**Shelf-carrying floor robot for goods-to-person picking**

**Who and why**
- Warehouse operators who run and repair their own fleets. Pickers stand still, and a low wheeled robot drives under a storage shelf, lifts it and brings it to them.
- 200 robots a year.

**The shelf it must fit**
- 1.2 m square, up to 600 kg laden. Its centre of gravity is up to 80 mm off centre and 1.2 m above the floor.
- Its legs leave a clear square of 1,050 mm, in which the robot must be able to turn.
- It rests on two flat runners, 30 mm wide and 30 mm deep, with centres 364 mm apart and undersides 375 mm above the floor.
- Shelves stand on a 1.3 m grid, so a shelf keeps its heading while the robot changes direction.
- Position codes lie on the floor at each grid point and under the middle of each shelf.

**Performance**
- Raise the shelf's feet at least 25 mm, within 3 s.
- Turn a shelf a quarter turn within 4 s at the picker.
- 1.8 m/s empty and 1.3 m/s laden; stop laden within 1.3 m on dry concrete.
- 8 hours on one charge from a 48 V supply: moving half the time at about 1 m/s, laden for half of that, 30 lifts an hour.

**Site**
- Indoors, dusty sealed concrete, with dips and humps up to 8 mm.
- Robot no heavier than 200 kg, for mezzanine floors.
- ISO 3691-4 for driverless trucks.

**Repair**
- One technician changes a worn wheel, a worn drive part or the battery on site within an hour, with hand tools.
- Two people can push a dead robot and its shelf clear, even with a flat battery.

**Cost**
- Build cost up to €15,000 each; tooling up to €30,000 in all.

The designer's answer:

**What the shelf leaves**

The runners are 375 mm up, so everything must pass below that. I put the carrying surface at 350 and the tops of the locating blocks at 358. A 69 mm stroke then lifts the runners to 419 and the feet by 44.

I budget 170 kg for the robot. Laden it weighs 770 kg, or 7.55 kN. The shelf 80 mm off centre adds 5.89 kN x 0.08 m = 471 N m. Braking at 1.1 m/s² adds 660 N x 1.2 m = 790 N m.

**Who carries, who drives**

Two driven wheels at mid-length let the robot spin on the spot. The shells are 860 x 660 mm. Over the stop buttons the robot is 903 long and turns in about 940.

A hinged chassis could put part of the shelf's weight on the driven wheels and so gain grip. But its pivot would cross the middle, where the cameras and lift must stand. I let four rigidly mounted castors carry the shelf and press the driven wheels down with springs.

Each wheel has two springs of 9.3 N/mm, pressed 31 mm. With about 115 N of its own weight it presses with 690 N. Two wheels at a friction of 0.6 grip with 830 N. Stiffer springs won't do: empty, the wheels already take 1,380 of 1,670 N.

The castors share 7,550 - 1,380 = 6,170 N, or 1.54 kN each, and about 2.8 kN on each leading one in a laden stop with the shelf off centre, against a rating of 3.4 kN. Their wheels stand at least 274 mm from the middle lengthwise, so they hold the body level up to 1,690 N m. Braking and an off-centre shelf together ask about 1,300. Their treads are crowned and trail 26 mm, so that they swing more easily under load.

**Wheels that follow the floor**

Each wheel carrier slides on two ball carriages on a vertical size 20 rail. The rail takes the wheel's moments; the 14 mm posts only hold the springs and run 1 mm clear in their bushes. Travel is 10 mm each way, between buffers. At full droop a wheel still presses with about 500 N.

A 750 W motor gives 2.4 N m at 3,000 rpm. Through 15:1, with a tenth lost, that is about 32 N m and 200 rpm, or 2.1 m/s on a 200 mm wheel. A laden start at 0.5 m/s² needs 385 N, plus 150 N of rolling at 2%: 27 N m a wheel.

**A lift round an open centre**

One camera looks down and one looks up on the centre line, so a single central screw is out. A scissor fits, but with its arms at 10 degrees it needs 6.3 kN / tan 10° = 36 kN of thrust. Two 25 x 5 ball screws at 112 mm either side of the centre carry 3.1 kN each, or 5.2 kN with the shelf off centre. A laden stop tips the raised shelf about the upper guide bushes with 660 N x 0.99 m = 650 N m, which adds 650 / 0.224 = 2.9 kN. The rating is 16.9 kN.

An 8 mm stop with a socket head on top of each screw would reach 296, into the turntable's bearing at 295. So the stops are 6 mm thick, of 42CrMo4, with countersunk screws. They end at 286, in bores 22 mm deep under the lift plate.

Lifting 640 kg takes 6.28 kN x 5 mm / (2π x 0.9) = 5.6 N m. A 400 W motor through 5:1 and a 30:60 belt gives about 11 N m after losses, and 25 mm/s. A second belt ties the screws together.

Four 40 mm posts take side loads. A shelf 80 mm off sideways puts 471 N m / 4 / 90 mm = 1.3 kN on a bush, or 1.1 MPa. The posts still fill both bushes at the top. Crossed lands under each lift tube let the plate tilt without bending the screws.

Screws and guides stand on one 35 mm aluminium bed, with their seats cut in one set-up. Boring these seats in the welded frame would need accurate work on the whole weldment. Now it needs only six flat seats for the bed's pillars.

**Keeping the shelf's heading**

A 1.2 m shelf sweeps 1.7 m when it turns, too much for a 1.3 m grid. So the 640 mm disc turns against the body on a crossed roller bearing, with a 96-tooth ring and a 24-tooth pinion. With a 50:1 gearbox that makes 200:1 and 15 rpm, and I rate the drive at 150 N m.

The shelf's inertia is 600 x (1.2² + 1.2²) / 12 = 144 kg m², so a quarter turn takes about 2.5 s. The driven wheels hold the reaction with 830 N x 0.29 m = 240 N m. Nothing electrical turns with the disc, so there is no slip ring.

Eight wedge blocks keep the runners from sliding sideways, and a rubber mat carries them and holds them lengthwise by friction.

**A frame without dies**

At 200 a year, and with the tooling limit, a cast chassis loses to laser-cut and bent S235, welded into a box: an 8 mm base plate, 5 mm bulkheads and walls, and a 6 mm screwed deck. The castors hang under 8 mm end floors on gussets. With the load centred, two castors at 104 mm from a bulkhead give 321 N m, which two gussets, 73 deep and 5 thick, carry at 36 MPa.

The end shells are rolled 5 mm aluminium, with wide screw holes for the scatter of rolling. Disc, bed and lift plate are aluminium; in steel they would weigh about 40 kg more and break the mass limit. Only the tyres and the locating blocks need moulds. The pinion guard and display housing are printed in PA12.

Motors, drives, screws, bearings, castors, scanners and the safety controller are bought.

**Power, stopping and leads**

A 48 V, 27 Ah pack holds 1,296 Wh. Nine tenths of it over 8 hours allows 146 W in the mean; I estimate about 157 W, which is too much.

Safety scanners at both ends look through slots 179 mm up. Two stop buttons stand proud of the shells. A stop first brakes the drives, then removes their torque and opens the contactor.

Two slotted ducts on the deck carry power and signals from the rear bay to the front. Leads to the sprung motors and the lift hang in loops with slack for the travel.

**Building it, and reaching it again**

The frame gets its castors and drive units first. The lift is built and run on the bench, lowered in, and held by six screws from below. The deck follows over the ring gear, then battery, electrics, shells and disc.

For repairs, the belts come off downward with their pulleys through a covered opening in the base plate, once the robot is hoisted by eye bolts in its end floors. A wheel comes off outward on six M8 screws, once the sill is out. Once its jack screw is turned back, the carrier sinks until the spring posts' bosses rest on their lower buffers; unscrewed sooner, a boss would be driven down by its spring. Unscrewed from bosses and carriages, it lifts over the sill's lugs and comes out under the deck with its motor. Pilots or dowels would lock it to the bosses, so these have flat seats and two M8 screws each, in 8.4 mm holes. At about 15 kN a screw and a friction of 0.15 they hold 4.5 kN, against 9.3 x 41 = 380 N from a spring. The battery slides out sideways with the rear shell off. A jack screw on each drive unit lifts a braked wheel off the floor without power.

**Check against the brief**

- **Shelf fit:** met on a level floor, where the blocks pass 17 mm under the runners. A hump of 8 mm under the robot and dips under the shelf's feet leave 17 - 8 - 8 = 1 mm; blocks 6 mm taller would strike. So the passage must be tested with a tilted robot. The blocks' 29° ramps are only 9 mm long, so their catch and their hold on the runners must be tested too. Turning leaves 56 mm a side.
- **Payload:** to be tested. I estimate 136 MPa in the frame when it rests on two diagonal castors.
- **Feet raised:** height met on a level floor but missed on an uneven one, time to be tested. On a level floor the feet rise 44 mm, less 2 to 3 mm of tilt at a corner. With the castors in an 8 mm dip and the shelf's feet on humps, 69 - 25 - 8 - 8 - 3 = 25 mm is left; a 60 mm stroke would leave 16. With one side alone in a dip, a corner sinks 8 x 806 / 412 = 16 mm, and over a hump its foot keeps 69 - 25 - 16 - 8 - 3 = 17 mm. So the stroke must grow by at least 8 mm, with a faster belt ratio, and room for longer screws and posts has to be found. The full stroke's 2.8 s plus ramps must be timed, and a corner's rise measured with one side alone in a dip.
- **Quarter turn:** about 2.5 s, to be tested.
- **Speed:** met, 2.1 m/s empty against 1.8, and 1.5 laden against 1.3, where rolling takes 7.5 of a wheel's 32 N m.
- **Laden stop:** 1.0 m from 1.5 m/s, and 1.15 m with both wheels at full droop, if rolling drag helps. A response of 0.1 s would use up the last 0.15 m, so the controller's laden limit must come down towards 1.3 m/s, where braking takes 0.86 m. To be tested, since it rests on the friction of 0.6.
- **Spin under a shelf:** I estimate 200 N m of the 240 available; to be tested.
- **Floor:** missed, with the rocking still to be tested. The 10 mm of travel each way covers 8 mm under a driven wheel, but not a dip there with the castors on humps: the wheel then hangs clear and neither drives nor brakes. Four rigid castors can also rock on an uneven floor. With both driven wheels on 8 mm humps, they press with 1,680 N, the empty robot's whole weight, and the castors go light. The travel must grow to 16 mm each way, on springs soft enough to keep a laden stop within 1.3 m and the empty robot's castors on the floor. Dust is still open: the rail carriages have wipers, but the ball nuts must be ordered with them too, and grip measured on the dusty floor.
- **Eight hours:** missed; I estimate about 7.4 with rolling at 2%. It takes a 30 Ah pack (157 x 8 / 0.9 / 48 = 29.1), about 1.5 kg heavier. With only 3% to spare, the rolling must be measured before the pack is chosen, and its fit under the charger and disc checked.
- **Mass:** 170 kg estimated; to be weighed.
- **ISO 3691-4:** missed as it stands. The sides and top are open, and a finger reaches belts, pulleys and ring gear. Covers must be added before it runs near people. Their shape has to be worked out, so that they leave the lift's stroke, the wheels' travel and the repairs free.
- **Repair within an hour:** to be tested for wheel, battery and wheel motor; missed for the belts with hand tools alone, since the robot must be hoisted. A wheel motor comes out under the deck with its carrier, but its lead must first be cut free of a cable tie behind the side wall, which is hard to reach. Will the buyer allow a hand hoist and stands for the belts?
- **Pushing a dead robot:** about 150 N laden on a level floor; to be tested. The jack screws lift a braked wheel only 6 mm, so an 8 mm hump still catches it; they must lift further once the suspension's travel has grown.
- **Cost:** not costed; build and tooling must be priced against €15,000 and €30,000 before release. The sheet-metal frame, the separate lift bed, the two small moulds and the bought drives serve it.

One brake holds the lift, through the belts. A broken belt isn't backed up, so nobody may be under the shelf until each ball screw has a spring-applied brake of its own, which also closes when a belt breaks during a lift. Their place has to be worked out: under the front screw only 18 mm is left above the belly cover.

The model that follows doesn't have the changes listed here yet. Next come:

1. Screw brakes, suspension travel, lift stroke and covers: no release without them.
2. The larger battery, longer jack screws, wipers on the ball nuts, lower laden speed limit and costing: also due before release.
3. The buyer's answer on the hoist: also due before release, since the belts miss the brief without it.

design.py (build123d, millimetres) builds the pieces and their assembly, and ends with product, the parts list, where each made piece names the folder of its shop programs. Its other words: bodies: what moves as one, the first standing still; joins: how the copies of a body hold; joints: a tree, each at 0 in the pose drawn; holds_by: the pair that keeps a setting, or hand, or load; stops: copies that meet at the end of a range; couples: gears, screws, belts and cables; rolls: how it runs on the floor; springs: their two ends; cables: drawn only; order: each copy with the way it comes from, and how far; show: about six seconds of the product at work; along: threaded on before the wire is fixed; in_place: wound, tied or threaded where it sits; carries: the load of its use; yearly: how many are made in a year; spec: the ratings, loads, sizes and flows of such a product; drives: what moves each axis; tools: tool points with their payload; unit: two parts of one bought reducer or screw. Part 1 of 4:

FILE: design.py
"""Shelf-lifting warehouse robot: two sprung drive wheels, four castors, a twin ball screw lift and a geared turntable."""
import functools
import math

from build123d import *


# ---- Threads
PITCH = {3: 0.5, 4: 0.7, 5: 0.8, 6: 1, 8: 1.25, 10: 1.5, 12: 1.75}
FINE = {12: 1, 20: 1, 22: 1.5}  # of sensors, lock nuts and panel units
CLEAR = {3: 3.4, 4: 4.5, 5: 5.5, 6: 6.6, 8: 9, 10: 11, 12: 13.5}
CORE = {3: 2.5, 4: 3.3, 5: 4.2, 6: 5, 8: 6.8, 10: 8.5, 12: 10.2}
SINK = {6: 13.44, 8: 17.92}  # ISO 10642 heads
CLINCH_HOLE = 5.4  # for an M4 self-clinching nut
LOW = (Align.CENTER, Align.CENTER, Align.MIN)
HIGH = (Align.CENTER, Align.CENTER, Align.MAX)


def polar(r, angles, at=(0, 0)):
    return [(at[0] + r * math.cos(math.radians(a)), at[1] + r * math.sin(math.radians(a))) for a in angles]


def grid(x, y, at=(0, 0)):
    return [(at[0] + i * x, at[1] + j * y) for i in (-1, 1) for j in (-1, 1)]


def both(points):
    """The points, and the same half a turn about the robot's centre."""
    return [*points, *((-x, -y) for x, y in points)]


def moved(points, at, origin=(0, 0)):
    return [(x + at[0] - origin[0], y + at[1] - origin[1]) for x, y in points]


def around(centres, points):
    return [p for c in centres for p in moved(points, c)]


def level(points, z):
    return [(x, y, z) for x, y in points]


CORNERS = (45, 135, 225, 315)

# ---- Chassis
EDGE_BREAK = 0.3  # brushed onto the cut edges of sheets that are too long for the tumbler
BASE_Z, BASE_T, BASE_X, BASE_Y = 25, 8, 228, 296  # base plate, set in behind the shells
BASE_TOP = BASE_Z + BASE_T
WHEEL_NOTCH, WHEEL_NOTCH_R = (-135, 150, -232), 30  # from x, to x, inner y; its corners bear the pull of the posts
BELLY_R, BELLY_LAP, BELLY_T = 55, 16, 2  # covered opening, through which the lift's belts come off with their pulleys
BELLY_HOLES = [(-157, -45), (0, -64), (157, -45), (173, 146), (0, 64), (-157, 45)]
FLOOR_WINDOW = 100  # in the belly cover; the floor camera looks through it
SPOT_D, SPOT_DEPTH = 24, 1  # the lift's six seats, milled into one plane after welding
DECK_Z, DECK_T, DECK_X, DECK_Y = 268, 6, 228, 324
DECK_TOP = DECK_Z + DECK_T
BULK_X, BULK_T = 222, 5  # outer face of a bulkhead
BULK_IN = BULK_X - BULK_T
TAB_END, TAB_Y = 184, (182, 272)  # tabs under the deck
TAB_HOLES = [*grid(198, 200), *grid(198, 255)]
LUG_END, LUG_H = 112, 30  # lugs behind the sills
WALL_Y, WALL_T, WALL_TAB = 171, 5, (170, 30)  # WALL_TAB: length and width of its tab under the deck
HATCH_X, HATCH_Z, HATCH_SIZE, HATCH_T = -153, 124, (76, 156), 2  # covered hand hole to the lift's and the turntable's motors
HATCH_HOLES = [(-46, 16), (46, 16)]
WALL_HOLES = [(x, -20) for x in (-70, 0, 70)]
DECK_HOLES = TAB_HOLES + both([(x, y - WALL_Y) for x, y in WALL_HOLES])
FLOOR_Z, FLOOR_T, FLOOR_INSET = 106, 8, 10  # end floors over the castors
VENT_X, VENT_SIZE, SIDE_VENT = 268, (60, 112), (362, 172, 36)  # air inlets in each floor; SIDE_VENT: x, y, diameter
EYES = [(282, -293), (282, 293)]  # M10 in each floor, for DIN 580 eye bolts that lift the robot
FLOOR_TOP = FLOOR_Z + FLOOR_T
GUSSET_Y, GUSSET_L, GUSSET_H, GUSSET_T, GUSSET_FOOT = 124, 150, FLOOR_Z - BASE_TOP, 5, 30
BRACKET_W, BRACKET_T, BRACKET_FOOT, BRACKET_DROP = 80, 5, 36, 42
PORT_Z, PORT_SIZE = 163, (120, 54)  # window in a bulkhead, which passes the lift's leads with their plugs on
NOTCH_Y, NOTCH_Z = 279, 238  # the wheel drive's leads are laid over this cut-back corner
BULK_EDGE = 311
WHEEL_TIES, TIE_SPAN, TIE_HOLE = both([(167, -130)]), 10, 6  # cable ties under the deck
TIE_W, TIE_T, LIFT_TIE_Z = 3.6, 1.1, 224  # a tie round a guide tube holds the leads of the shelf camera and the home sensor
BUNDLE_AT, BUNDLE_LEAN, BUNDLE_SPAN = (-253.4, -306, 291), 51, 11.2  # the tie on the arch of the two black cables
DECK_GAP = 4

# ---- Shells and sills
SHELL_X, SHELL_Y, SHELL_T, SHELL_Z, SHELL_TOP = 430, 330, 5, 62, 284
NOSE_FLAT, NOSE_R, NOSE_ANGLE, CORNER_R = 50, 300, 35, 90
BAY_X, BAY_ANGLE, BAY_R = 157, 78, 85  # the side opening
SILL_T, SILL_H = 4, 35
SILL_Y = SHELL_Y - SHELL_T
LUG_Y = SILL_Y - SILL_T
SKIRT_Z, SILL_SCREW_X, SHELL_SCREW_X, NOSE_SCREW_Y = 76, 125, (178, 203), 25
SHELL_CLEAR = 6.5  # wide for M5, to take up the scatter of rolling
SCAN_Z, SCAN_H, SCAN_ANGLE, REAR_SCAN_ANGLE = 179, 26, 33.5, 25  # slots round the noses, through which the scanners see 180 and 170 degrees
RIM_STEP, RIM_STEP_AT, RIM_STEP_L = 14, 70, 66  # the rear shell's rim steps down beside the power box
DOCK_Z, DOCK_W, DOCK_H, DOCK_SCREW_Y = 232, 56, 36, 37  # contacts for the dock's tongue, over the scanner's slot
PANEL_HOLE, CONTACT_SIZE = 22.3, (32, 40, 34)  # IEC 60947 panel hole, and the contact block behind it
SWITCH_Y, SWITCH_Z = 24, 250  # key switch and brake release, under the display
STOP_ANGLE, STOP_Z, STOP_H = 15, 243, 30  # the stop buttons stand proud at the front right and the rear left, for a palm or a shoe
NOSE_KNEE = NOSE_FLAT + NOSE_R * math.tan(math.radians(NOSE_ANGLE / 2))
DUCT_L, DUCT_W, DUCT_T, DUCT_Y = 442, 40, 1.6, 294
DUCT_SLOTS, DUCT_PITCH, DUCT_SCREW_X = 41, 10.4, (-170, 0, 190)
DUCT_GROOVE, DUCT_GROOVE_Z = (0.6, 1.6), 37  # depth and height of the groove into which a lid clips

# ---- Drive wheels and suspension, as on the right-hand side
WHEEL_R, WHEEL_W, WHEEL_Y, SHOULDER_R = 100, 55, 262, 6  # WHEEL_Y: inner face
RIM_R, RIM_IN, WEB_Z, WEB_T = 77, 68, 12, 10
GROOVES, GROOVE_W, GROOVE_DEPTH, GROOVE_FLANK, GROOVE_SWEEP = 36, 0.8, 2.2, 32, 5  # GROOVE_W: at the root
SIDE_LINE_R, SIDE_LINE_W, SIDE_LINE_DEPTH = 86, 2, 0.6  # the ring on each sidewall
HUB_PILOT, HUB_HOLES = 52, polar(38, range(0, 360, 60))
REDUCER_PILOT, REDUCER_HOLES = 100, polar(65, CORNERS)
CARRIER_Y, CARRIER_T, CARRIER_R, CARRIER_H = 244, 8, 10, 128  # CARRIER_Y: inner face
CARRIER_X, CARRIER_LEG = (-118, 137), 303
EAR_X, EAR_TOP, EAR_RELIEF = (-106, -57), 92, 8  # the carrier's ear for the carriages; EAR_TOP: over the axle
TRACK_X, TRACK_Z, TRACK_L, TRACK_W, TRACK_H, TRACK_HOLES = -78, 128, 180, 20, 17.5, [(-60, 0), (0, 0), (60, 0)]  # profile rail of size 20
TRACK_SINK, TRACK_TAP = 8.5, 13
CARRIAGE_L, CARRIAGE_W, CARRIAGE_H, CARRIAGE_GAP, CARRIAGE_HOLES = 77.5, 44, 30, 4.6, grid(18, 16)
CARRIAGES = [(-41, 0), (37, 0)]  # along the rail; they take the wheel's moments, and the posts only hold the springs
CARRIAGE_SCREWS = around(CARRIAGES, CARRIAGE_HOLES)
STAND_X, STAND_W, STAND_TAP = (-90, 122), 40, 17  # the rail's block on the side wall, along the rail
STAND_H = CARRIER_Y - CARRIAGE_H - WALL_Y - WALL_T
STAND_HOLES = [(x, y) for x in (-70, 15, 102) for y in (-11, 11)]
BOSS_D, BOSS_L, BOSS_REACH, BOSS_H, BOSS_ROUND, BOSS_Z = 52, 64, 42, 40, 20, 70
BOSS_SCREW, BOSS_TAP, BOSS_HOLE = 14, 14, 8.4  # close holes line each boss up; with no pilot or dowel, the carrier slides off it
JACK_BOSS_L, JACK_REACH, JACK_L, JACK_Z = 78, 68, 70, 45  # run down onto the base plate, a screw lifts the braked wheel of a dead robot; JACK_Z: its tip
POSTS = [(CARRIER_X[0] - BOSS_REACH, -275), (109, -CARRIER_Y + BOSS_REACH)]
POST_D, POST_TOP, POST_TAP = 14, 240, 24  # inside the springs
POST_L = POST_TOP - BASE_TOP
BUSH_D, BUSH_OD, BUSH_L, BUSH_FLANGE, BUSH_T = 16, 22, 16, 28, 3  # ISO 2795 flanged sintered bush, 1 clear of its post all round
DROOP, RISE, BUMP_T, RISE_BUFFER_T = 10, 10, 4, 6  # the same travel at any load, with a buffer at each end
SPRING_OD, SPRING_WIRE, SPRING_COILS, SPRING_L, SPRING_FREE = 29, 4, 18, 125, 156
SPRING_Z = BOSS_Z + BOSS_H / 2 + BUSH_T
SLEEVE_Z = SPRING_Z + SPRING_L
SLEEVE_D, SLEEVE_L, SLEEVE_SEAT, SLEEVE_WEB, SLEEVE_SINK = 26, DECK_TOP - 1 - SLEEVE_Z, 10, 8, 14  # a screw of its own draws it down on the post; its top stands in the deck
SLEEVE_FLATS, SLEEVE_HEX_L = 27, DECK_Z - 2 - SLEEVE_Z
STOP_TUBE_D, STOP_TUBE_WALL, STOP_TUBE_L = 20, 2.5, SPRING_L - RISE - RISE_BUFFER_T + SLEEVE_SEAT
DRIVE_SIZE, DRIVE_Y, DRIVE_Z = (60, 120, 160), -238, 156  # the wheel's servo drive
DRIVE_HOLES = grid(32, 30)
DRIVE_PLUGS = [(-50, -8), (-34, 44), (-17, -28)]

# ---- Castors, screwed solid under the end floors
CASTORS, CASTOR_PLATE, CASTOR_HOLES = grid(300, 206), (85, 100, 5), grid(30, 40)  # EN 12532 plate with holes on 80 x 60
CASTOR_R, CASTOR_TRAIL, CASTOR_W, CASTOR_GAP = 37.5, 26, 24, 7
CASTOR_CROWN, CASTOR_EDGE = 40, 3  # radii across the tread: crowned, it swivels easily under the shelf
CASTOR_H, CASTOR_HEAD, CASTOR_HEAD_T = FLOOR_Z, 76, 12

# ---- Lift: guides and screws stand on one thick bed, and are lined up by it alone
STROKE, OVERRUN, SCREW_D, LEAD = 69, 2, 25, 5  # OVERRUN: from each limit sensor to its buffer
BELT_PITCH, BELT_W, BIG_TEETH, SMALL_TEETH = 5, 15, 60, 30  # HTD 5M
TIE_BELT, MOTOR_BELT, MOTOR_CENTRES = 150, 95, 122.9  # teeth, teeth, distance that these give
SCREW_X = 112
SCREWS = both([(SCREW_X, 0)])
IDLER, IDLER_THROW, IDLER_D, IDLER_W = (-57, -56.5), 4, 40, 22  # on the tie belt's back; its eccentric hub takes up 3 of the belt's length
IDLER_PIVOT, IDLER_HUB_L, IDLER_POST_D, IDLER_TAP = (IDLER[0] - IDLER_THROW, IDLER[1]), 30, 16, 20  # one screw clamps it, from below
LIFT_MOTOR_ANGLE, TENSION = 60, 4  # TENSION: how far the motor slides in its slots
LIFT_MOTOR = polar(MOTOR_CENTRES, [LIFT_MOTOR_ANGLE], SCREWS[0])[0]
PULLEY_HUB, PULLEY_FACE, PULLEY_FLANGE = 8, 17, 1.5
PULLEY_L = PULLEY_HUB + PULLEY_FACE + 2 * PULLEY_FLANGE
END_WASHER, END_TAP, SPACER_TUBE_D = (CLEAR[5], 22, 3), 14, 24  # an end screw clamps each shaft's pulleys up against its step
BED_Z, BED_T, BED_X, BED_Y, BED_TAP = 106, 35, 210, 56, 15
BED_TOP = BED_Z + BED_T
BED_ARM = [(122, BED_Y), (122, 117), (142, 137), (142, 162), (45, 162), (45, BED_Y)]  # under each guide, between a wheel's motor and the turntable's
MILL_R = 11  # corners that a cutter of 20 leaves
LEDGE_AT, LEDGE_T = (139, 71), 10  # the lift motor stands on a ledge in the bed's front left corner
LEDGE_Z = BED_Z + LEDGE_T
PILLARS, PILLAR_D, PILLAR_TAP = grid(128, 144) + both([(190, 0)]), 20, 18  # close to the walls, which carry them
PILLAR_L = BED_Z - BASE_TOP + SPOT_DEPTH
BEARING_D, BEARING_OD, BEARING_W, BEARING_SHOULDER = 20, 47, 20.6, 41  # 3204, in an H7 seat of the bed
LOCK_NUT_H = 9.6
CAP_D, CAP_T, CAP_SPIGOT, CAP_HOLES = 84, 3, 2, polar(35, [a - 22.5 for a in CORNERS])
SHOULDER_Z = BED_TOP - CAP_SPIGOT
SCREW_JOURNAL, SCREW_END = 32, 15
PULLEY_Z = [SHOULDER_Z - SCREW_JOURNAL - k * PULLEY_L for k in range(3)]  # the step, between the pulleys, and under them
BELT_Z = [z - PULLEY_HUB - PULLEY_FLANGE - PULLEY_FACE / 2 for z in PULLEY_Z[:2]]  # motor belt, tie belt
IDLER_Z = BELT_Z[1] + IDLER_W / 2 + 2
IDLER_POST_L = BED_Z - IDLER_Z
NUT_Z, NUT_D, NUT_L, NUT_FLANGE, NUT_T, NUT_CIRCLE = 165, 40, 41, 62, 10, 51  # DIN 69051 nut; NUT_Z: upper face of its flange
NUT_HOLES = polar(NUT_CIRCLE / 2, (0, 45, 135, 180, 225, 315))
BUFFER = (27, 36, 3)  # a ring at each end of the nut's way, so that an overrun loads only the screw
SCREW_STOP_T, SCREW_STOP_TAP = 6, 16  # thin, with a countersunk screw, to stay under the turntable's bearing
SCREW_TOP = NUT_Z + NUT_L + STROKE + OVERRUN + BUFFER[2]
CAP_H, CAP_COLLAR, CAP_BORE, CAP_RELIEF = NUT_Z - NUT_T - OVERRUN - BUFFER[2] - SHOULDER_Z, 39, 27, 0.5
ROCKER_D, ROCKER_H, ROCKER_ANGLE, LAND_W, LAND_H = 70, 14.5, 22.5, 3, 1.5  # each nut lifts through two crossed lands, which pass under 5 N m at the rated load
NUT_FLOAT, NUT_PIN_ANGLE, NUT_PIN_D, NUT_PIN_THREAD = 0.5, 45, 6, 9.5  # two ISO 7379 shoulder screws keep it from turning, and leave it free to tilt and shift
NUT_ROOM, NUT_PIN_L, NUT_PINS = NUT_D + 2 * NUT_FLOAT, NUT_T + ROCKER_H + NUT_FLOAT, both(polar(NUT_CIRCLE / 2, [NUT_PIN_ANGLE]))
ROCKER_HOLES = both(polar(NUT_CIRCLE / 2, [NUT_PIN_ANGLE - ROCKER_ANGLE]))
PLATE_Z, PLATE_T, PLATE_WEB = 267, 25, 10  # PLATE_WEB: over the turntable's motor and the home sensor
PLATE_TOP = PLATE_Z + PLATE_T
POCKET_Z = PLATE_TOP - PLATE_WEB
TUBE_PILOT, TUBE_POCKET, TUBE_ROOM, TUBE_VENT = 60, 2, 22, 20  # the nut tubes stand in pockets under the lift plate; TUBE_ROOM: for the screw's stop
TUBE_Z = NUT_Z + ROCKER_H
TUBE_L, TUBE_BORE, TUBE_HOLES, TUBE_TAP = PLATE_Z + TUBE_POCKET - TUBE_Z, 38, polar(24.5, CORNERS), 14
GUIDES, GUIDE_D, GUIDE_BORE, GUIDE_OD = grid(85, 122), 40, 44, 56
F7 = 0.04  # off a ground shaft that runs in wrapped bushes
GUIDE_L = PLATE_Z - OVERRUN - 2 - BED_TOP
GUIDE_FLANGE, GUIDE_FLANGE_T, GUIDE_HOLES, GUIDE_BUSH_L = 76, 12, polar(32, CORNERS), 30
GUIDE_FLOAT = 1  # each tube finds its place on its post before its screws are tightened
GUIDE_SPIGOT, GUIDE_SPIGOT_L = 25, PLATE_T - 1  # in bored holes of the lift plate
GUIDE_POST_L, GUIDE_HOLLOW, GUIDE_HOLLOW_L, GUIDE_TAP, WASHER_D, WASHER_T = 197, 28, 174, 28, 50, 5
GEARBOX_SQUARE, GEARBOX_PILOT, GEARBOX_HOLES = 62, 50, polar(35, CORNERS)
GEARBOX_ROOM = GEARBOX_PILOT + TENSION + 1
SHAFT_D, KEY_W, KEY_L, KEY_OUT, KEYWAY_OUT = 14, 5, 50, 2, 2.3  # DIN 6885 key; KEY_L: in the ball screws
SHAFT_COLLAR = LEDGE_Z - PULLEY_Z[0]
SENSOR_L, SENSOR_GAP = 45, 2  # half of what the sensors reach
LIMIT_AT, LIMIT_T, LIMIT_W, LIMIT_FOOT, LIMIT_HOLES = (156, 0), 4, 38, 26, [(18, -11), (18, 11)]  # the sensors' bracket on the bed
LIMIT_Z = [NUT_Z + LAND_H, TUBE_Z - LAND_H + STROKE]  # they see the edges of the front rocker ring
LIMIT_REACH = LIMIT_AT[0] + LIMIT_T - SCREW_X - ROCKER_D / 2 - SENSOR_GAP
READER_SIZE, READER_HOLES, READER_WINDOW, READER_TAP = (70, 70, 50), grid(28, 28), 50, 12

# ---- Turntable
DISC_D, DISC_HOLE, DISC_Z, DISC_T, MAT_T, DISC_ANGLE = 640, 156, 335, 12, 3, -15
DISC_HOLES = polar(130, [22.5 + 45 * k for k in range(8)])  # under the mat
BLOCK_L, BLOCK_W, BLOCK_H, BLOCK_TOE, BLOCK_WALL, BLOCK_DRAFT = 36, 22, 11, 6, 2.5, 1.5
TIE_AT, TIE_D = (11, 0, 5.5), 4  # for a cable tie
MAT_GAP = 0.8  # round each block: it clears the gate's vestige, 0.5 proud at the block's heel
BLOCKS = [(x, y, 0 if x > 0 else 180) for x, y in grid(217, 143)] + [(x, y, 180 if x > 0 else 0) for x, y in grid(147, 215)]
SLEW_D, SLEW_OD, SLEW_W, SLEW_PITCH, SLEW_SINK = 115, 240, 28, 178, 8.6  # crossed roller bearing
SLEW_INNER, SLEW_OUTER = polar(69.5, range(0, 360, 30)), polar(108.5, range(0, 360, 30))
SPACER_D, SPACER_BORE, SPACER_T, SPACER_SPIGOT = 166, 100, 3, 4
SPACER_PILOT = SLEW_D - 0.16
SLEW_Z = PLATE_TOP + SPACER_T
SLEW_TOP = SLEW_Z + SLEW_W
MODULE, GEAR_TEETH, PINION_TEETH, BACKLASH = 3, 96, 24, 0.15
GEAR_W, GEAR_BORE, GEAR_TAP = 24, 192, 12
GEAR_Z = DISC_Z - GEAR_W
GEAR_SEAT = SLEW_TOP - GEAR_Z
PINION_W, PINION_HUB, PINION_HUB_L, PINION_ANGLE = 22, 40, 16, 210
TURN_BOX_D, TURN_BOX_L, TURN_PILOT, TURN_POCKET = 80, 90, 60, 82  # planetary gearbox of frame 80, four M6 on 70
TURN_SHAFT_D, TURN_KEY_W, TURN_KEY_OUT, TURN_KEYWAY_OUT = 20, 6, 2.5, 2.8  # DIN 6885 key; the shaft runs through the whole pinion
PINION_Z = GEAR_Z - PINION_HUB_L
PINION = polar(MODULE * (GEAR_TEETH + PINION_TEETH) / 2, [PINION_ANGLE])[0]
PINION_PHASE = PINION_ANGLE + 180 + 180 / PINION_TEETH + (PINION_ANGLE - DISC_ANGLE) * GEAR_TEETH / PINION_TEETH
GUARD_GAP, GUARD_T, GUARD_HOLES = 3, 3, polar(36, (90, 180, 270))  # keeps fingers out of the mesh
HOME, HOME_POCKET, INDEX_D, INDEX_DEPTH = (0, 130), 28, 14, 6  # home sensor and its index hole
HOME_REACH = GEAR_Z - POCKET_Z - SENSOR_GAP
COVER_D, COVER_T, COVER_HOLES = 164, 3, SLEW_INNER[0::3]
MOUNT_SIZE, MOUNT_HOLES, MOUNT_BORE = (108, 70, 10), grid(44, 25), 40
CAMERA_RING, CAMERA_HOLES = 64, polar(26, (90, 210, 330))

# ---- Rear bay
BATTERY_AT, BATTERY_SIZE = (-284, 0), (112, 510, 114)  # it slides in sideways, between the bulkhead and the scanner
BATTERY_FEET, BATTERY_FOOT, BATTERY_BOSS = grid(28, 267), (80, 556, 5), 4
BOX_Z = FLOOR_TOP + BATTERY_SIZE[2] + BATTERY_BOSS
BOX_AT, BOX_SIZE, BOX_T = (-324, -70), (128, 212, 58), 2
BOX_FEET, BOX_SCREW_X, BOX_SCREW_Z, BOX_TAB = grid(28, 94, (22, 0)), 22, 47, 20
GROMMET_X, GROMMET_Z, GROMMET_HOLE = (-27, -9, 9, 27), 18, 13
CONTACTOR_AT, CONTACTOR_HOLES = (0, 62), both([(33, 0)])
FUSE_AT, FUSE_HOLES = (-18, 15), both([(27, 0)])
PRECHARGE_AT, PRECHARGE_HOLES = (44, 15), both([(0, 26)])
CONVERTER_AT, CONVERTER_HOLES = (0, -37), both([(21, 0)])
CHARGER_AT, CHARGER_SIZE, CHARGER_FEET = (-314, 103), (108, 106, 82), grid(28, 59, (12, 0))
CHARGER_LID, CHARGER_SCREW_X = 22, 30

# ---- Front bay
SHELF_Z, SHELF_T, SHELF_X, SHELF_Y, SHELF_DROP = 228, 3, 328, 250, 32  # SHELF_Z: top face
SHELF_SCREW_Y, SHELF_SCREW_Z, SHELF_WINDOWS = (-150, -50, 50, 150), 207, [(268, -82), (268, 84)]
SHELF_WINDOW = (64, 24)
SMALL_DRIVE_SIZE, SMALL_DRIVE_Y, SMALL_DRIVE_Z, SMALL_DRIVE_HOLES = (40, 110, 70), 120, 155, both([(40, 0)])
RAIL_AT, RAIL_L, RAIL_H, RAIL_HOLES = (285, -172), 146, 7.5, both([(0, 66)])  # EN 60715 rail 35 x 7.5
BREAKER_Y, TERMINAL_Y = (-125, -161), -205
BOARD_AT, BOARD_SIZE, BOARD_HOLES, STANDOFF_L = (280, 0), (90, 130, 1.6), grid(40, 60) + both([(40, 0)]), 10
SOCKETS = {"supply": (28, -52), "coil": (8, -52), "battery": (-18, -52), "right drive": (-21, -40), "small drives": (-21, -28), "left drive": (-21, -16),
           "controller": (-18.5, -4), "computer": (-30, 32), "low limit": (-20, 52), "high limit": (-6, 52), "home": (8, 52), "release": (-14.5, 6)}
CONTROLLER_AT, CONTROLLER_SIZE, CONTROLLER_HOLES = (356, 137), (42, 66, 100), both([(27, 0)])
COMPUTER_AT, COMPUTER_SIZE, COMPUTER_HOLES = (283, 178), (84, 110, 42), grid(32, 45)
SCANNER_X, SCANNER_SIZE, SCANNER_FOOT, SCANNER_HOLES = 382, 80, (24, 110), both([(0, 48)])
SHUNT_X = 345  # the shunt regulator hangs under the front floor
TOWER_X, TOWER_Y, TOWER_W, TOWER_TOP, TOWER_T, TOWER_FLANGE = 377, 72, 76, 298, 3, 28
TOWER_FEET, DISPLAY_BOSSES = grid(24, 88), grid(28, 57)
DISPLAY_SIZE, DISPLAY_SLOPE, DISPLAY_WALL, DISPLAY_SHIFT = (86, 140, 30), 7, 3, 4
PANE_SIZE, PANE_Y = (68, 54, 2), 32


# ---- Sketches and cutters that several pieces use
def section(*points):
    """Half of a round piece's section, as radius and height."""
    with BuildSketch(Plane.XZ) as half:
        with BuildLine():
            Polyline(*points, close=True)
        make_face()
    return half.sketch


def strip(plane, line, t, radii):
    """The section of a bent sheet. One face follows the line, the metal lies to its left, and radii are the inside ones."""
    points = [Vector(*p) for p in line]
    ways = [(b - a).normalized() for a, b in zip(points, points[1:])]
    sides = [Vector(-w.Y, w.X) for w in ways]
    other = [p + (a + b) * (t / (1 + a.dot(b))) for p, a, b in zip(points, [sides[0], *sides], [*sides, sides[-1]])]
    with BuildSketch(plane) as bent:
        with BuildLine():
            Polyline(*points, *other[::-1], close=True)
        make_face()
        for k, r in enumerate(radii, 1):
            left = ways[k - 1].cross(ways[k]).Z > 0
            for corner, radius in ((points[k], r + t * left), (other[k], r + t * (not left))):
                fillet(bent.vertices().sort_by_distance(corner)[0], radius)
    return bent.sketch


def cut_edges(sheet, t):
    """Where a sheet's two skins meet its cut faces. Holes no larger than a spot face are left out: screws and fittings cover them."""
    faces = {}
    for face in sheet.faces():
        for edge in face.edges():
            faces.setdefault(edge, []).append(face)
    square = [edge for edge, pair in faces.items() if abs(pair[0].normal_at(edge @ 0.5).dot(pair[-1].normal_at(edge @ 0.5))) < 0.5]
    return [edge for edge in square if abs(edge.length - t) > 0.01 and not (edge.is_closed and edge.length < math.pi * SPOT_D + 1)]


def hull(circles, grown=0):
    """The outline anticlockwise round circles of (centre, radius), grown by so much. One of negative radius dents it."""
    with BuildSketch() as outline:
        with BuildLine():
            spans = []
            for (a, r1), (b, r2) in zip(circles, circles[1:] + circles[:1]):
                side = math.degrees(math.atan2(b[1] - a[1], b[0] - a[0]) + math.asin((r1 - r2) / math.dist(a, b))) - 90
                spans.append(Line(*polar(r1 + grown, [side], a), *polar(r2 + grown, [side], b)))
            for one, two in zip(spans, spans[1:] + spans[:1]):
                TangentArc(one @ 1, two @ 0, tangent=one % 1)
        make_face()
    return outline.sketch


def nose_line(inset, start):
    """One end of the body in plan, from the right-hand side round to the left."""
    knee = (SHELL_X - inset, NOSE_KNEE - inset * math.tan(math.radians(NOSE_ANGLE / 2)))
    y = SHELL_Y - inset
    corner = knee[0] - (y - knee[1]) * math.tan(math.radians(NOSE_ANGLE))
    return [(start, -y), (corner, -y), (knee[0], -knee[1]), knee, (corner, y), (start, y)]


@functools.cache
def blind_thread(d, depth):
    """A tapped blind hole down from z = 0, with the drill's run-on and point."""
    r, end = CORE[d] / 2, depth + 3 * PITCH[d]
    with BuildPart() as hole:
        revolve(section((0, 0), (d / 2, 0), (d / 2, -depth), (r, -depth), (r, -end), (0, -end - 0.6 * r)), Axis.Z)
    return hole.part


def upward(points, z):
    return [Location((x, y, z), (180, 0, 0)) for x, y in points]


def facing(at, way):
    return Plane(origin=at, z_dir=way).location


def on_skin(angle, along, z):
    """A place on the right of a nose, so many degrees round its arc and so far on along the flat. Its z looks outward, its y up."""
    way = Vector(*polar(1, [-angle])[0])
    side = Vector(-way.Y, way.X)
    return Plane(Vector(SHELL_X - NOSE_R, -NOSE_FLAT, z) + way * NOSE_R - side * along, side, way).location


def gear_outline(teeth, z):
    """Involute teeth of 20 degrees, one centred on +x."""
    pitch, angle = MODULE * teeth / 2, math.radians(20)
    base, root, tip = pitch * math.cos(angle), pitch - 1.25 * MODULE, pitch + MODULE
    involute = lambda a: math.tan(a) - a
    half = lambda r: (math.pi * MODULE / 2 - BACKLASH) / (2 * pitch) + involute(angle) - involute(math.acos(min(base / r, 1)))
    at = lambda r, a: (r * math.cos(a), r * math.sin(a))
    start, step, edges = max(base, root), 2 * math.pi / teeth, []
    for k in range(teeth):
        up, down = ([at(r, k * step + s * half(r)) for r in (start, (start + tip) / 2, tip)] for s in (-1, 1))
        edges += [Edge.make_three_point_arc(*up), Edge.make_three_point_arc(up[2], at(tip, k * step), down[2]), Edge.make_three_point_arc(*down[::-1])]
        gap = [at(root, k * step + half(root)), at(root, (k + 0.5) * step), at(root, (k + 1) * step - half(root))]
        edges.append(Edge.make_three_point_arc(*gap))
        if start > root:
            edges += [Edge.make_line(down[0], gap[0]), Edge.make_line(gap[2], at(start, (k + 1) * step - half(root)))]
    return Pos(0, 0, z) * Face(Wire(edges))


# ---- Chassis
def belly_outline(lap):
    """The opening under the pulleys, the idler and the lift motor's screws, grown by the lap."""
    with BuildSketch() as belly:
        SlotCenterToCenter(2 * SCREW_X, 2 * (BELLY_R + lap))
        add(hull([(SCREWS[0], BELLY_R), (LIFT_MOTOR, GEARBOX_SQUARE / 2 - 1)], lap))
        with Locations(LIFT_MOTOR):
            RectangleRounded(GEARBOX_SQUARE + 2 * lap, GEARBOX_SQUARE + 2 * lap, 8 + lap)
        with Locations(IDLER):
            Circle(IDLER_D / 2 + IDLER_THROW + lap)
    return belly.sketch


def make_base_plate(brushed=True):
    with BuildPart() as plate:
        with BuildSketch() as outline:
            Rectangle(2 * BASE_X, 2 * BASE_Y)
            x0, x1, y = WHEEL_NOTCH
            with Locations(*both([((x0 + x1) / 2, y - 50)])):
                Rectangle(x1 - x0, 100, mode=Mode.SUBTRACT)
            with Locations((0, -GUSSET_Y), (0, GUSSET_Y)):
                Rectangle(2 * (BULK_X + GUSSET_FOOT + 6), 30)  # tongues under the gussets
            inner = lambda corner: math.isclose(abs(corner.Y), -y)
            fillet([corner for corner in outline.vertices() if not inner(corner)], 6)
            fillet([corner for corner in outline.vertices() if inner(corner)], WHEEL_NOTCH_R)
            add(belly_outline(0), mode=Mode.SUBTRACT)
        extrude(amount=BASE_T)
        with Locations(*BELLY_HOLES):
            Hole(2)
        with Locations(*level(PILLARS, BASE_T)):
            Hole(SPOT_D / 2, SPOT_DEPTH)
        with Locations(*upward(PILLARS + both(POSTS), 0)):
            CounterSinkHole(CLEAR[8] / 2, SINK[8] / 2, counter_sink_angle=90)
        if brushed:
            chamfer(cut_edges(plate.part, BASE_T), EDGE_BREAK)
    return plate.part


def make_belly_cover(brushed=True):
    with BuildPart() as cover:
        extrude(belly_outline(BELLY_LAP), BELLY_T)
        Hole(FLOOR_WINDOW / 2)
        with Locations(*BELLY_HOLES):
            Hole(CLEAR[4] / 2)
        if brushed:
            chamfer(cut_edges(cover.part, BELLY_T), EDGE_BREAK)
    return cover.part


def make_bulkhead(brushed=True):
    """Its outer face lies on x = 0 and its foot on z = 0."""
    t, top, z = BULK_T, DECK_Z - BASE_TOP, lambda height: height - BASE_TOP
    with BuildPart() as wall:
        with BuildSketch(Plane.YZ) as web:
            with BuildLine():
                edge, foot = BULK_EDGE, BASE_Y - 8
                Polyline((-foot, 0), (foot, 0), (edge, z(SHELL_Z) - 4), (edge, top - 2 * t), (-NOTCH_Y, top - 2 * t), (-NOTCH_Y, z(NOTCH_Z)), (-edge, z(NOTCH_Z)), (-edge, z(SHELL_Z) - 4), close=True)
            make_face()
            with Locations((0, z(PORT_Z))):
                SlotOverall(*PORT_SIZE, mode=Mode.SUBTRACT)
        extrude(amount=-t)
        if brushed:
            chamfer(cut_edges(wall.part, t), EDGE_BREAK)
        for y in (TAB_Y[0], -TAB_Y[1]):
            extrude(strip(Plane.XZ.offset(-y), [(0, top - 2 * t - 2), (0, top), (TAB_END - BULK_X, top)], t, [t]), TAB_Y[1] - TAB_Y[0], dir=(0, 1, 0))
        lug = [(LUG_END - BULK_X, -LUG_Y), (0, -LUG_Y), (0, LUG_Y), (LUG_END - BULK_X, LUG_Y)]
        extrude(strip(Plane.XY.offset(z(SHELL_Z)), lug, t, [t, t]), LUG_H, dir=(0, 0, 1))
        with Locations(*[(x - BULK_X, y, top) for x, y in TAB_HOLES if x > 0]):
            Hole(2.5, 2 * t)
        with Locations(*[facing((x - BULK_X, 0, z(SKIRT_Z)), (0, 1, 0)) for x in (SILL_SCREW_X, *SHELL_SCREW_X)]):
            Hole(2.5)
        with Locations(*[facing((0, y, z(SHELF_SCREW_Z)), (1, 0, 0)) for y in SHELF_SCREW_Y]):
            Hole(2.5, 2 * t)
        drives = [(DRIVE_Y + y, DRIVE_Z + h) for y, h in DRIVE_HOLES] + [(s * SMALL_DRIVE_Y + y, SMALL_DRIVE_Z + h) for s in (-1, 1) for y, h in SMALL_DRIVE_HOLES]
        with Locations(*[facing((0, y, z(h)), (1, 0, 0)) for y, h in drives]):
            Hole(CLEAR[5] / 2, 2 * t)
    return wall.part


def make_side_wall(brushed=True):
    """Its inner face lies on y = 0 and its foot on z = 0."""
    high = DECK_Z - BASE_TOP
    with BuildPart() as wall:
        with BuildSketch(Plane.XZ):
            Rectangle(2 * BULK_IN, high - 2 * WALL_T, align=(Align.CENTER, Align.MIN))
            with Locations((0, WHEEL_R + 25 - BASE_TOP)):
                RectangleRounded(104, 164, 8, mode=Mode.SUBTRACT)  # the wheel motor passes
            with Locations((HATCH_X, HATCH_Z - BASE_TOP)):
                RectangleRounded(*HATCH_SIZE, 12, mode=Mode.SUBTRACT)
                with Locations(*HATCH_HOLES):
                    Circle(2, mode=Mode.SUBTRACT)
            with Locations((168, high)):
                RectangleRounded(36, 64, 8, mode=Mode.SUBTRACT)  # its cable passes
            with Locations(*[(TRACK_X - v, TRACK_Z + u - BASE_TOP) for u, v in STAND_HOLES]):
                Circle(CLEAR[8] / 2, mode=Mode.SUBTRACT)
        extrude(amount=WALL_T)
        if brushed:
            chamfer(cut_edges(wall.part, WALL_T), EDGE_BREAK)
        extrude(strip(Plane.YZ, [(0, high - 20), (0, high), (-WALL_TAB[1], high)], WALL_T, [WALL_T]), WALL_TAB[0] / 2, both=True)
        with Locations(*level(WALL_HOLES, high)):
            Hole(2.5, WALL_T)
    return wall.part


def make_hatch_cover():
    with BuildPart() as cover:
        with BuildSketch():
            RectangleRounded(HATCH_SIZE[0] + 30, HATCH_SIZE[1] + 12, 6)
        extrude(amount=HATCH_T)
        with Locations(*HATCH_HOLES):
            Hole(CLEAR[4] / 2)
    return cover.part


def make_end_floor(brushed=True):
    line = nose_line(FLOOR_INSET, BULK_X)
    with BuildPart() as floor:
        with BuildSketch() as outline:
            with BuildLine():
                Polyline(*line, close=True)
            make_face()
            for corner, r in zip(line[1:5], (CORNER_R, NOSE_R, NOSE_R, CORNER_R)):
                fillet(outline.vertices().sort_by_distance((*corner, 0))[0], r - FLOOR_INSET)
            with Locations((VENT_X, 0)):
                RectangleRounded(*VENT_SIZE, 12, mode=Mode.SUBTRACT)
            with Locations(*[(SIDE_VENT[0], s * SIDE_VENT[1]) for s in (-1, 1)]):
                Circle(SIDE_VENT[2] / 2, mode=Mode.SUBTRACT)
        extrude(amount=FLOOR_T)
        with Locations(*around(CASTORS[2:], CASTOR_HOLES), *moved(BATTERY_FEET, (0, 0), BATTERY_AT)):
            Hole(4)
        with Locations(*EYES):
            Hole(5)
        with Locations(*around([(SCANNER_X, 0), (SHUNT_X, 0)], SCANNER_HOLES), *moved(TOWER_FEET, (TOWER_X, 0)), *moved(CONTROLLER_HOLES, CONTROLLER_AT)):
            Hole(2.5)
        if brushed:
            chamfer(cut_edges(floor.part, FLOOR_T), EDGE_BREAK)
    return floor.part


def make_gusset():
    with BuildPart() as gusset:
        with BuildSketch(Plane.XZ):
            Polygon((0, 0), (0, -GUSSET_H), (GUSSET_FOOT, -GUSSET_H), (GUSSET_L, -12), (GUSSET_L, 0), align=None)
        extrude(amount=GUSSET_T / 2, both=True)
    return gusset.part


def make_shell_bracket():
    with BuildPart() as bracket:
        extrude(strip(Plane.XZ, [(0, -BRACKET_DROP), (0, 0), (-BRACKET_FOOT, 0)], BRACKET_T, [BRACKET_T]), BRACKET_W / 2, both=True)
        with Locations(*[facing((0, s * NOSE_SCREW_Y, SKIRT_Z - FLOOR_Z), (1, 0, 0)) for s in (-1, 1)]):
            Hole(2.5)
    return bracket.part


def make_deck(brushed=True):
    with BuildPart() as deck:
        with BuildSketch():
            RectangleRounded(2 * DECK_X, 2 * DECK_Y, 4)
            add(lift_outline(DECK_GAP), mode=Mode.SUBTRACT)
            with Locations((LIFT_MOTOR[0] / 2, LIFT_MOTOR[1])):
                RectangleRounded(LIFT_MOTOR[0] + 74, 74, 6, mode=Mode.SUBTRACT)
            with Locations(*both(POSTS)):
                Circle((SLEEVE_D + 1) / 2, mode=Mode.SUBTRACT)
        extrude(amount=DECK_T)
        if brushed:
            chamfer(cut_edges(deck.part, DECK_T), EDGE_BREAK)
        Hole(MODULE * (GEAR_TEETH + 2) / 2 + DECK_GAP)  # it goes on over the ring gear
        with Locations(*DECK_HOLES):
            Hole(CLEAR[5] / 2)
        with Locations(*WHEEL_TIES), Locations(*both([(TIE_SPAN / 2 + 2.3, 0)])):
            Hole(TIE_HOLE / 2)
        with Locations(*both([(x, -DUCT_Y) for x in DUCT_SCREW_X])):
            Hole(2)
    return deck.part


def make_sill(brushed=True):
    with BuildPart() as sill:
        with BuildSketch(Plane.XZ):
            RectangleRounded(2 * BULK_IN, SILL_H, 2, align=(Align.CENTER, Align.MIN))
            with Locations(*[(s * x, SKIRT_Z - SHELL_Z) for s in (-1, 1) for x in (SILL_SCREW_X, *SHELL_SCREW_X)]):
                Circle(CLEAR[5] / 2, mode=Mode.SUBTRACT)
        extrude(amount=SILL_T)
        if brushed:
            chamfer(cut_edges(sill.part, SILL_T), EDGE_BREAK)
    return sill.part


def shell(front, brushed):
    """An end shell, nose toward +x, at its height above the floor."""
    radii = [r - SHELL_T for r in (CORNER_R, NOSE_R, NOSE_R, CORNER_R)]
    axis = SHELL_X - NOSE_R
    with BuildPart() as skin:
        extrude(strip(Plane.XY.offset(SHELL_Z), nose_line(0, BAY_X - 10), SHELL_T, radii), SHELL_TOP - SHELL_Z, dir=(0, 0, 1))
        with BuildSketch(Plane.XZ) as elevation:
            crest = (BAY_X + (SHELL_TOP - SHELL_Z) / math.tan(math.radians(BAY_ANGLE)), SHELL_TOP)
            Polygon((BAY_X, SHELL_Z), (SHELL_X + 10, SHELL_Z), (SHELL_X + 10, SHELL_TOP), crest, align=None)
            fillet(elevation.vertices().sort_by_distance((*crest, 0))[0], BAY_R)
        extrude(amount=SHELL_Y + 10, both=True, mode=Mode.INTERSECT)
        with Locations(*[facing((x, 0, SKIRT_Z), (0, 1, 0)) for x in SHELL_SCREW_X]):
            Hole(SHELL_CLEAR / 2)
        with Locations(*[facing((SHELL_X, s * NOSE_SCREW_Y, SKIRT_Z), (1, 0, 0)) for s in (-1, 1)]):
            Hole(SHELL_CLEAR / 2, 10)
        with Locations(on_skin(STOP_ANGLE, 0, STOP_Z)):
            Hole(PANEL_HOLE / 2, 10)
        with BuildSketch(Plane.XY.offset(SCAN_Z)):
            x, y = polar(2 * NOSE_R, [SCAN_ANGLE if front else REAR_SCAN_ANGLE], (axis, NOSE_FLAT))[0]
            Polygon((axis, -NOSE_FLAT), (x, -y), (x, y), (axis, NOSE_FLAT), align=None)
        extrude(amount=SCAN_H / 2, both=True, mode=Mode.SUBTRACT)
        if front:
            with Locations(*SWITCHES):
                Hole(PANEL_HOLE / 2, 10)
        else:
            with BuildSketch(Plane(on_skin(NOSE_ANGLE, RIM_STEP_AT - RIM_STEP_L / 2, SHELL_TOP))):
                RectangleRounded(RIM_STEP_L, 2 * RIM_STEP, 4)
            step = extrude(amount=-10, mode=Mode.PRIVATE)
            mirror(step, Plane.XZ, mode=Mode.SUBTRACT)
            with BuildSketch(Plane.YZ.offset(SHELL_X)):
                with Locations((0, DOCK_Z)):
                    RectangleRounded(DOCK_W + 1, DOCK_H + 1, 3)
                    with Locations(*both([(DOCK_SCREW_Y, 0)])):
                        Circle(CLEAR[5] / 2)
            extrude(amount=-10, mode=Mode.SUBTRACT)
        if brushed:
            chamfer(cut_edges(skin.part, SHELL_T), EDGE_BREAK)
    return skin.part


def make_front_shell(brushed=True):
    return shell(True, brushed)


def make_rear_shell(brushed=True):
    return shell(False, brushed)


def make_wiring_duct():
    with BuildPart() as duct:
        Box(DUCT_L, DUCT_W, DUCT_W, align=LOW)
        with Locations((0, 0, DUCT_T)):
            Box(DUCT_L, DUCT_W - 2 * DUCT_T, DUCT_W, align=LOW, mode=Mode.SUBTRACT)
        with BuildSketch(Plane.XZ), GridLocations(DUCT_PITCH, 0, DUCT_SLOTS, 1):
            with Locations((0, 25)):
                SlotOverall(20, 4, rotation=90)
            with Locations((0, DUCT_W)):
                Rectangle(1.6, 14)
        extrude(amount=DUCT_W, both=True, mode=Mode.SUBTRACT)
        with Locations(*level(both([(0, DUCT_W / 2)]), DUCT_GROOVE_Z)):
            Box(DUCT_L, 2 * DUCT_GROOVE[0], DUCT_GROOVE[1], mode=Mode.SUBTRACT)
        with Locations(*[(x, 0) for x in DUCT_SCREW_X]):
            Hole(CLEAR[4] / 2)
    return duct.part


# ---- Drive units. Wheel parts have z along the axle, pointing outward
def make_wheel_hub():
    web, c = WEB_Z + WEB_T, 1
    with BuildPart() as hub:
        revolve(section((HUB_PILOT / 2, WEB_Z + c), (HUB_PILOT / 2 + c, WEB_Z), (RIM_IN, WEB_Z), (RIM_IN, 0), (RIM_R, 0), (RIM_R, WHEEL_W),
                        (RIM_IN + c, WHEEL_W), (RIM_IN, WHEEL_W - c), (RIM_IN, web + 4), (RIM_IN - 4, web), (HUB_PILOT / 2, web)), Axis.Z)
        with Locations(*HUB_HOLES):
            Hole(CLEAR[8] / 2)
    return hub.part


def tyre_blank():
    with BuildPart() as tyre:
        Cylinder(WHEEL_R, WHEEL_W, align=LOW)
        fillet(tyre.edges().filter_by(GeomType.CIRCLE), SHOULDER_R)
        Hole(RIM_R)
        for face, root in ((0, SIDE_LINE_DEPTH), (WHEEL_W, WHEEL_W - SIDE_LINE_DEPTH)):
            revolve(section(*[(SIDE_LINE_R + s * SIDE_LINE_W, z) for s, z in ((-0.5, face), (-0.25, root), (0.25, root), (0.5, face))]), Axis.Z, mode=Mode.SUBTRACT)
    return tyre.part


def make_tyre():
    with BuildPart() as groove:  # a chevron, with flanks that open outward
        for depth in (GROOVE_DEPTH, -1):
            width = GROOVE_W + 2 * (GROOVE_DEPTH - depth) * math.tan(math.radians(GROOVE_FLANK))
            with BuildSketch(Plane.YZ.offset(WHEEL_R - depth)):
                line = [(-GROOVE_SWEEP / 2, -1), (GROOVE_SWEEP / 2, WHEEL_W / 2), (-GROOVE_SWEEP / 2, WHEEL_W + 1)]
                Polygon(*[(y + width / 2, z) for y, z in line], *[(y - width / 2, z) for y, z in line[::-1]], align=None)
        loft(ruled=True)
    with BuildPart() as tyre:
        add(tyre_blank())
        with PolarLocations(0, GROOVES):
            add(groove.part, mode=Mode.SUBTRACT)
    return tyre.part


def make_wheel_carrier():
    """Its inner face lies on y = 0, with the axle through the origin."""
    t, (x0, x1), leg, z = CARRIER_T, CARRIER_X, CARRIER_Y - CARRIER_LEG, BOSS_Z - WHEEL_R
    low, high, shoulder, root, (e0, e1) = z - BOSS_D / 2, CARRIER_H / 2, 20, x0 + t + CARRIER_R + 2, EAR_X
    with BuildPart() as carrier:
        with BuildSketch(Plane.XZ):
            Polygon((root, low), (-85, low), (-60, -high), (60, -high), (85, low), (x1, low), (x1, 0), (60, high), (e1 + 10, high), (e1, high + 10),
                    (e1, EAR_TOP), (e0, EAR_TOP), (e0, shoulder + EAR_RELIEF + 10), (root, shoulder + EAR_RELIEF), align=None)
        extrude(amount=t)
        extrude(strip(Plane.XY.offset(low), [(root, 0), (x0, 0), (x0, leg)], t, [CARRIER_R]), shoulder - low, dir=(0, 0, 1))
        with Locations(Plane.XZ):
            Hole(REDUCER_PILOT / 2, 2 * t)
            with Locations(*REDUCER_HOLES):
                Hole(CLEAR[8] / 2, 2 * t)
            with Locations(*[(TRACK_X - v, TRACK_Z + u - WHEEL_R) for u, v in CARRIAGE_SCREWS]):
                Hole(CLEAR[5] / 2, 2 * t)
        with Locations(*[CARRIER.inverse() * boss * Rot(180, 0, 0) for boss in BOSSES]):
            with Locations(*both([(BOSS_SCREW, 0)])):
                Hole(BOSS_HOLE / 2, t)
    return carrier.part

def slide_boss(length):
    """Its seat lies on z = 0; the post runs along x."""
    r = BOSS_D / 2
    with BuildPart() as boss:
        revolve(section((0, 0), (r, 0), (r, length - 1), (r - 1, length), (0, length)), Axis.Z)
        with Locations(*level(both([(BOSS_H / 2 + 10, 0)]), BOSS_ROUND)):
            Box(20, BOSS_D, length, align=LOW, mode=Mode.SUBTRACT)
        with Locations(facing((0, 0, BOSS_REACH), (1, 0, 0))):
            Hole(BUSH_OD / 2)
        with Locations(*upward(both([(BOSS_SCREW, 0)]), 0)):
            add(blind_thread(8, BOSS_TAP), mode=Mode.SUBTRACT)
    return boss.part


def make_slide_boss():
    return slide_boss(BOSS_L)


def make_jacking_boss():
    with BuildPart() as boss:
        add(slide_boss(JACK_BOSS_L))
        with Locations(facing((0, 0, JACK_REACH), (1, 0, 0))):
            Hole(4)
    return boss.part


def make_rail_block():
    """Its back lies on z = 0, and the rail's middle over the origin. A low shoulder lines the rail up."""
    x0, x1 = STAND_X
    with BuildPart() as block:
        with Locations(((x0 + x1) / 2, 0, 0)):
            Box(x1 - x0, STAND_W, STAND_W, align=LOW)
            with Locations((0, (TRACK_W - STAND_W) / 2, STAND_H)):
                Box(x1 - x0, STAND_W, STAND_W, align=LOW, mode=Mode.SUBTRACT)
        with Locations(*level(TRACK_HOLES, STAND_H)):
            add(blind_thread(5, TRACK_TAP), mode=Mode.SUBTRACT)
        with Locations(*upward(STAND_HOLES, 0)):
            add(blind_thread(8, STAND_TAP), mode=Mode.SUBTRACT)
    return block.part


def track(length, play):
    """The profile rail's section, grown by the play, along x."""
    w, waist, h = TRACK_W / 2 + play, 7.3 + play, TRACK_H + play
    with BuildPart() as bar:
        with BuildSketch(Plane.YZ):
            Polygon((0, -play), (w, -play), (w, 8), (waist, 10), (waist, 12), (w, 14), (w, h - 1), (w - 1, h), (0, h), align=None)
            mirror(about=Plane.YZ)
        extrude(amount=length / 2, both=True)
    return bar.part


def make_profile_rail():
    with BuildPart() as rail:
        add(track(TRACK_L, 0))
        with Locations(*level(TRACK_HOLES, TRACK_H)):
            CounterBoreHole(3, 4.75, TRACK_SINK)
    return rail.part


def make_carriage():
    with BuildPart() as carriage:
        with Locations((0, 0, CARRIAGE_GAP)):
            Box(50.5, CARRIAGE_W, CARRIAGE_H - CARRIAGE_GAP, align=LOW)
            Box(CARRIAGE_L, CARRIAGE_W - 1.4, CARRIAGE_H - CARRIAGE_GAP - 1.2, align=LOW)  # end caps with wipers
        add(track(CARRIAGE_L, 0.05), mode=Mode.SUBTRACT)
        with Locations(*level(CARRIAGE_HOLES, CARRIAGE_H)):
            Hole(2.5, 6)
    return carriage.part


def rod(d, length, thread, depth):
    """A rod up from z = 0, chamfered and tapped at both ends."""
    with BuildPart() as bar:
        Cylinder(d / 2, length, align=LOW)
        chamfer(bar.edges().filter_by(GeomType.CIRCLE), 0.8)
        with Locations((0, 0, length), *upward([(0, 0)], 0)):
            add(blind_thread(thread, depth), mode=Mode.SUBTRACT)
    return bar.part


def ring(bore, d, length):
    with BuildPart() as tube:
        Cylinder(d / 2, length, align=LOW)
        Hole(bore / 2)
    return tube.part


def make_suspension_post():
    return rod(POST_D, POST_L, 8, POST_TAP)


def make_spring():
    return ring(SPRING_OD - 2 * SPRING_WIRE, SPRING_OD, SPRING_L)


def make_spring_sleeve():
    r, bore, seat, hole, sink, post = SLEEVE_D / 2, POST_D / 2 + 0.1, STOP_TUBE_D / 2 + 0.05, CLEAR[8] / 2, SLEEVE_SINK / 2, POST_TOP - SLEEVE_Z
    with BuildPart() as sleeve:
        with BuildSketch():
            RegularPolygon(SLEEVE_FLATS / 2, 6, major_radius=False)
        extrude(amount=SLEEVE_L)
        revolve(section((seat + 0.5, 0), (r + 1, 0), (r + 3, 2), (r + 3, SLEEVE_HEX_L), (r, SLEEVE_HEX_L), (r, SLEEVE_L - 2), (r - 2, SLEEVE_L), (sink, SLEEVE_L), (sink, post + SLEEVE_WEB),
                        (hole, post + SLEEVE_WEB), (hole, post), (bore, post), (bore, SLEEVE_SEAT), (seat, SLEEVE_SEAT), (seat, 0.5)), Axis.Z, mode=Mode.INTERSECT)
    return sleeve.part


def make_stop_tube():
    return ring(STOP_TUBE_D - 2 * STOP_TUBE_WALL, STOP_TUBE_D, STOP_TUBE_L)


def make_rise_buffer():
    return ring(STOP_TUBE_D - 2 * STOP_TUBE_WALL, STOP_TUBE_D, RISE_BUFFER_T)


def make_bump_ring():
    return ring(POST_D, BUSH_FLANGE, BUMP_T)


def make_slide_bush():
    """Its flange stands on z = 0."""
    r, out = BUSH_D / 2 + 0.025, BUSH_OD / 2 + 0.03
    with BuildPart() as bush:
        revolve(section((r, BUSH_T - BUSH_L), (out - 0.5, BUSH_T - BUSH_L), (out, BUSH_T - BUSH_L + 0.5), (out, 0), (BUSH_FLANGE / 2, 0), (BUSH_FLANGE / 2, BUSH_T), (r, BUSH_T)), Axis.Z)
    return bush.part


OUTPUT_Z = WHEEL_Y + WEB_Z - CARRIER_Y  # the reducer's output face, from its mounting face


def make_wheel_motor():
    with BuildPart() as case:
        Cylinder(REDUCER_PILOT / 2 - 0.03, OUTPUT_Z - 12.5, align=LOW)
        with BuildSketch():
            RectangleRounded(108, 108, 8)
        extrude(amount=-12)
        Cylinder(45, 39, align=HIGH)  # planetary stages
        with BuildSketch(Plane.XY.offset(-39)):
            RectangleRounded(80, 80, 10)
        extrude(amount=-105)
        Cylinder(38, 176, align=HIGH)  # brake and encoder
        with Locations((0, 42, -159)):
            Box(24, 16, 22)  # hybrid socket
        with Locations((0, 0, OUTPUT_Z - 12.5)):
            Hole(35.05, 16)
        with Locations(*REDUCER_HOLES):
            Hole(4, 12)
    return case.part


def make_wheel_flange():
    with BuildPart() as flange:
        p = HUB_PILOT / 2 - 0.02
        revolve(section((0, 2), (35, 2), (35, OUTPUT_Z - 12), (47, OUTPUT_Z - 12), (47, OUTPUT_Z), (p, OUTPUT_Z), (p, OUTPUT_Z + 15), (p - 1, OUTPUT_Z + 16),
                        (20, OUTPUT_Z + 16), (19, OUTPUT_Z + 13), (0, OUTPUT_Z + 13)), Axis.Z)
        with BuildSketch(Plane.XY.offset(OUTPUT_Z + 13)):
            RegularPolygon(10, 6)
        extrude(amount=7)
        with Locations(*level(HUB_HOLES, OUTPUT_Z)):
            Hole(4, 12)
    return flange.part


def make_wheel_drive():
    """Its back lies on x = 0, its sockets face -y."""
    t, w, h = DRIVE_SIZE
    with BuildPart() as drive:
        Box(t, w, h, align=(Align.MAX, Align.CENTER, Align.CENTER))
        fillet(drive.edges().filter_by(Axis.Y), 2)
        with Locations((-t / 2, -w / 2, 0)):
            Box(t - 6, 4, h - 8, mode=Mode.SUBTRACT)
        with Locations(*[facing((-t / 2, 2 - w / 2, s * (h / 2 - 8)), (0, -1, 0)) for s in (-1, 1)]):
            Cylinder(3, 2, align=LOW)  # the screws of its front plate
        with Locations((0, 0, h / 2)):
            Box(t + 2, w + 3, 2.5, align=(Align.MAX, Align.CENTER, Align.MAX))  # the lip of its lid
        with Locations(*[(x, -w / 2, z) for x, z in DRIVE_PLUGS]):
            Box(12.2, 16, 26.2, mode=Mode.SUBTRACT)
            with Locations((0, 6, 0)):
                Box(6.4, 4, 27.6, mode=Mode.SUBTRACT)  # for the plug's latches
        with Locations(*[facing((0, y, z), (1, 0, 0)) for y, z in DRIVE_HOLES]):
            Hole(2.5, 10)
    return drive.part


def make_drive_plug():
    with BuildPart() as plug:
        with Locations((0, 8, 0)):
            Box(12, 22, 26, align=(Align.CENTER, Align.MAX, Align.CENTER))
        chamfer(plug.faces().sort_by(Axis.Y)[0].edges(), 1.5)
        with BuildSketch(Plane.YZ):
            Polygon((4.1, -13.6), (7.5, -13), (7.5, 13), (4.1, 13.6), align=None)  # latches
        extrude(amount=3, both=True)
    return plug.part


# ---- Castors, plate and fork with z = 0 on the floor under the swivel, wheels with z = 0 on their axle
def make_castor_plate():
    with BuildPart() as head:
        with BuildSketch(Plane.XY.offset(CASTOR_H)):
            RectangleRounded(*CASTOR_PLATE[:2], 8)
        extrude(amount=-CASTOR_PLATE[2])
        with Locations((0, 0, CASTOR_H)):
            Cylinder(CASTOR_HEAD / 2, CASTOR_HEAD_T, align=HIGH)
            Cylinder(10, CASTOR_HEAD_T + 6, align=HIGH)
            with Locations(*CASTOR_HOLES):
                Hole(CLEAR[8] / 2)
    return head.part


def make_castor_fork():
    crown = CASTOR_H - 2 * CASTOR_HEAD_T
    with BuildPart() as fork:
        with Locations((0, 0, CASTOR_H - CASTOR_HEAD_T)):
            Cylinder(CASTOR_HEAD / 2, CASTOR_HEAD_T, align=HIGH)
            Hole(10.05, 6.5)
        with BuildSketch(Plane.XZ):
            Polygon((-36, crown), (-CASTOR_TRAIL - 14, CASTOR_R - 12), (-CASTOR_TRAIL + 10, CASTOR_R - 12), (30, crown), align=None)
        extrude(amount=CASTOR_GAP - 0.2, both=True)
        with Locations(facing((-CASTOR_TRAIL, 0, CASTOR_R), (0, 1, 0))):
            Hole(7.55)
    return fork.part


def make_castor_wheels():
    middle = CASTOR_GAP + CASTOR_W / 2
    with BuildPart() as wheels:
        with BuildSketch() as section:
            with Locations((CASTOR_R / 2, middle)):
                Rectangle(CASTOR_R, CASTOR_W)
            with Locations((CASTOR_R - CASTOR_CROWN, middle)):
                Circle(CASTOR_CROWN, mode=Mode.INTERSECT)
            fillet(section.vertices().filter_by_position(Axis.X, CASTOR_R / 2, CASTOR_R - 1), CASTOR_EDGE)
        revolve(axis=Axis.Y)
        mirror(about=Plane.XZ)
        Cylinder(7.5, 2 * (CASTOR_GAP + CASTOR_W + 2), rotation=(90, 0, 0))
    return wheels.part


# ---- Lift
def bed_outline():
    quarter = [(BED_X, BED_Y), *BED_ARM]
    rear = [(-x, y) for x, y in quarter[::-1]] + [(-x, -y) for x, y in quarter]
    with BuildSketch() as outline:
        Polygon((BED_X, BED_ARM[-2][1]), *BED_ARM[-2:], *rear, *[(x, -y) for x, y in quarter[::-1]], align=None)
        fillet(outline.vertices(), MILL_R)
    return outline.sketch
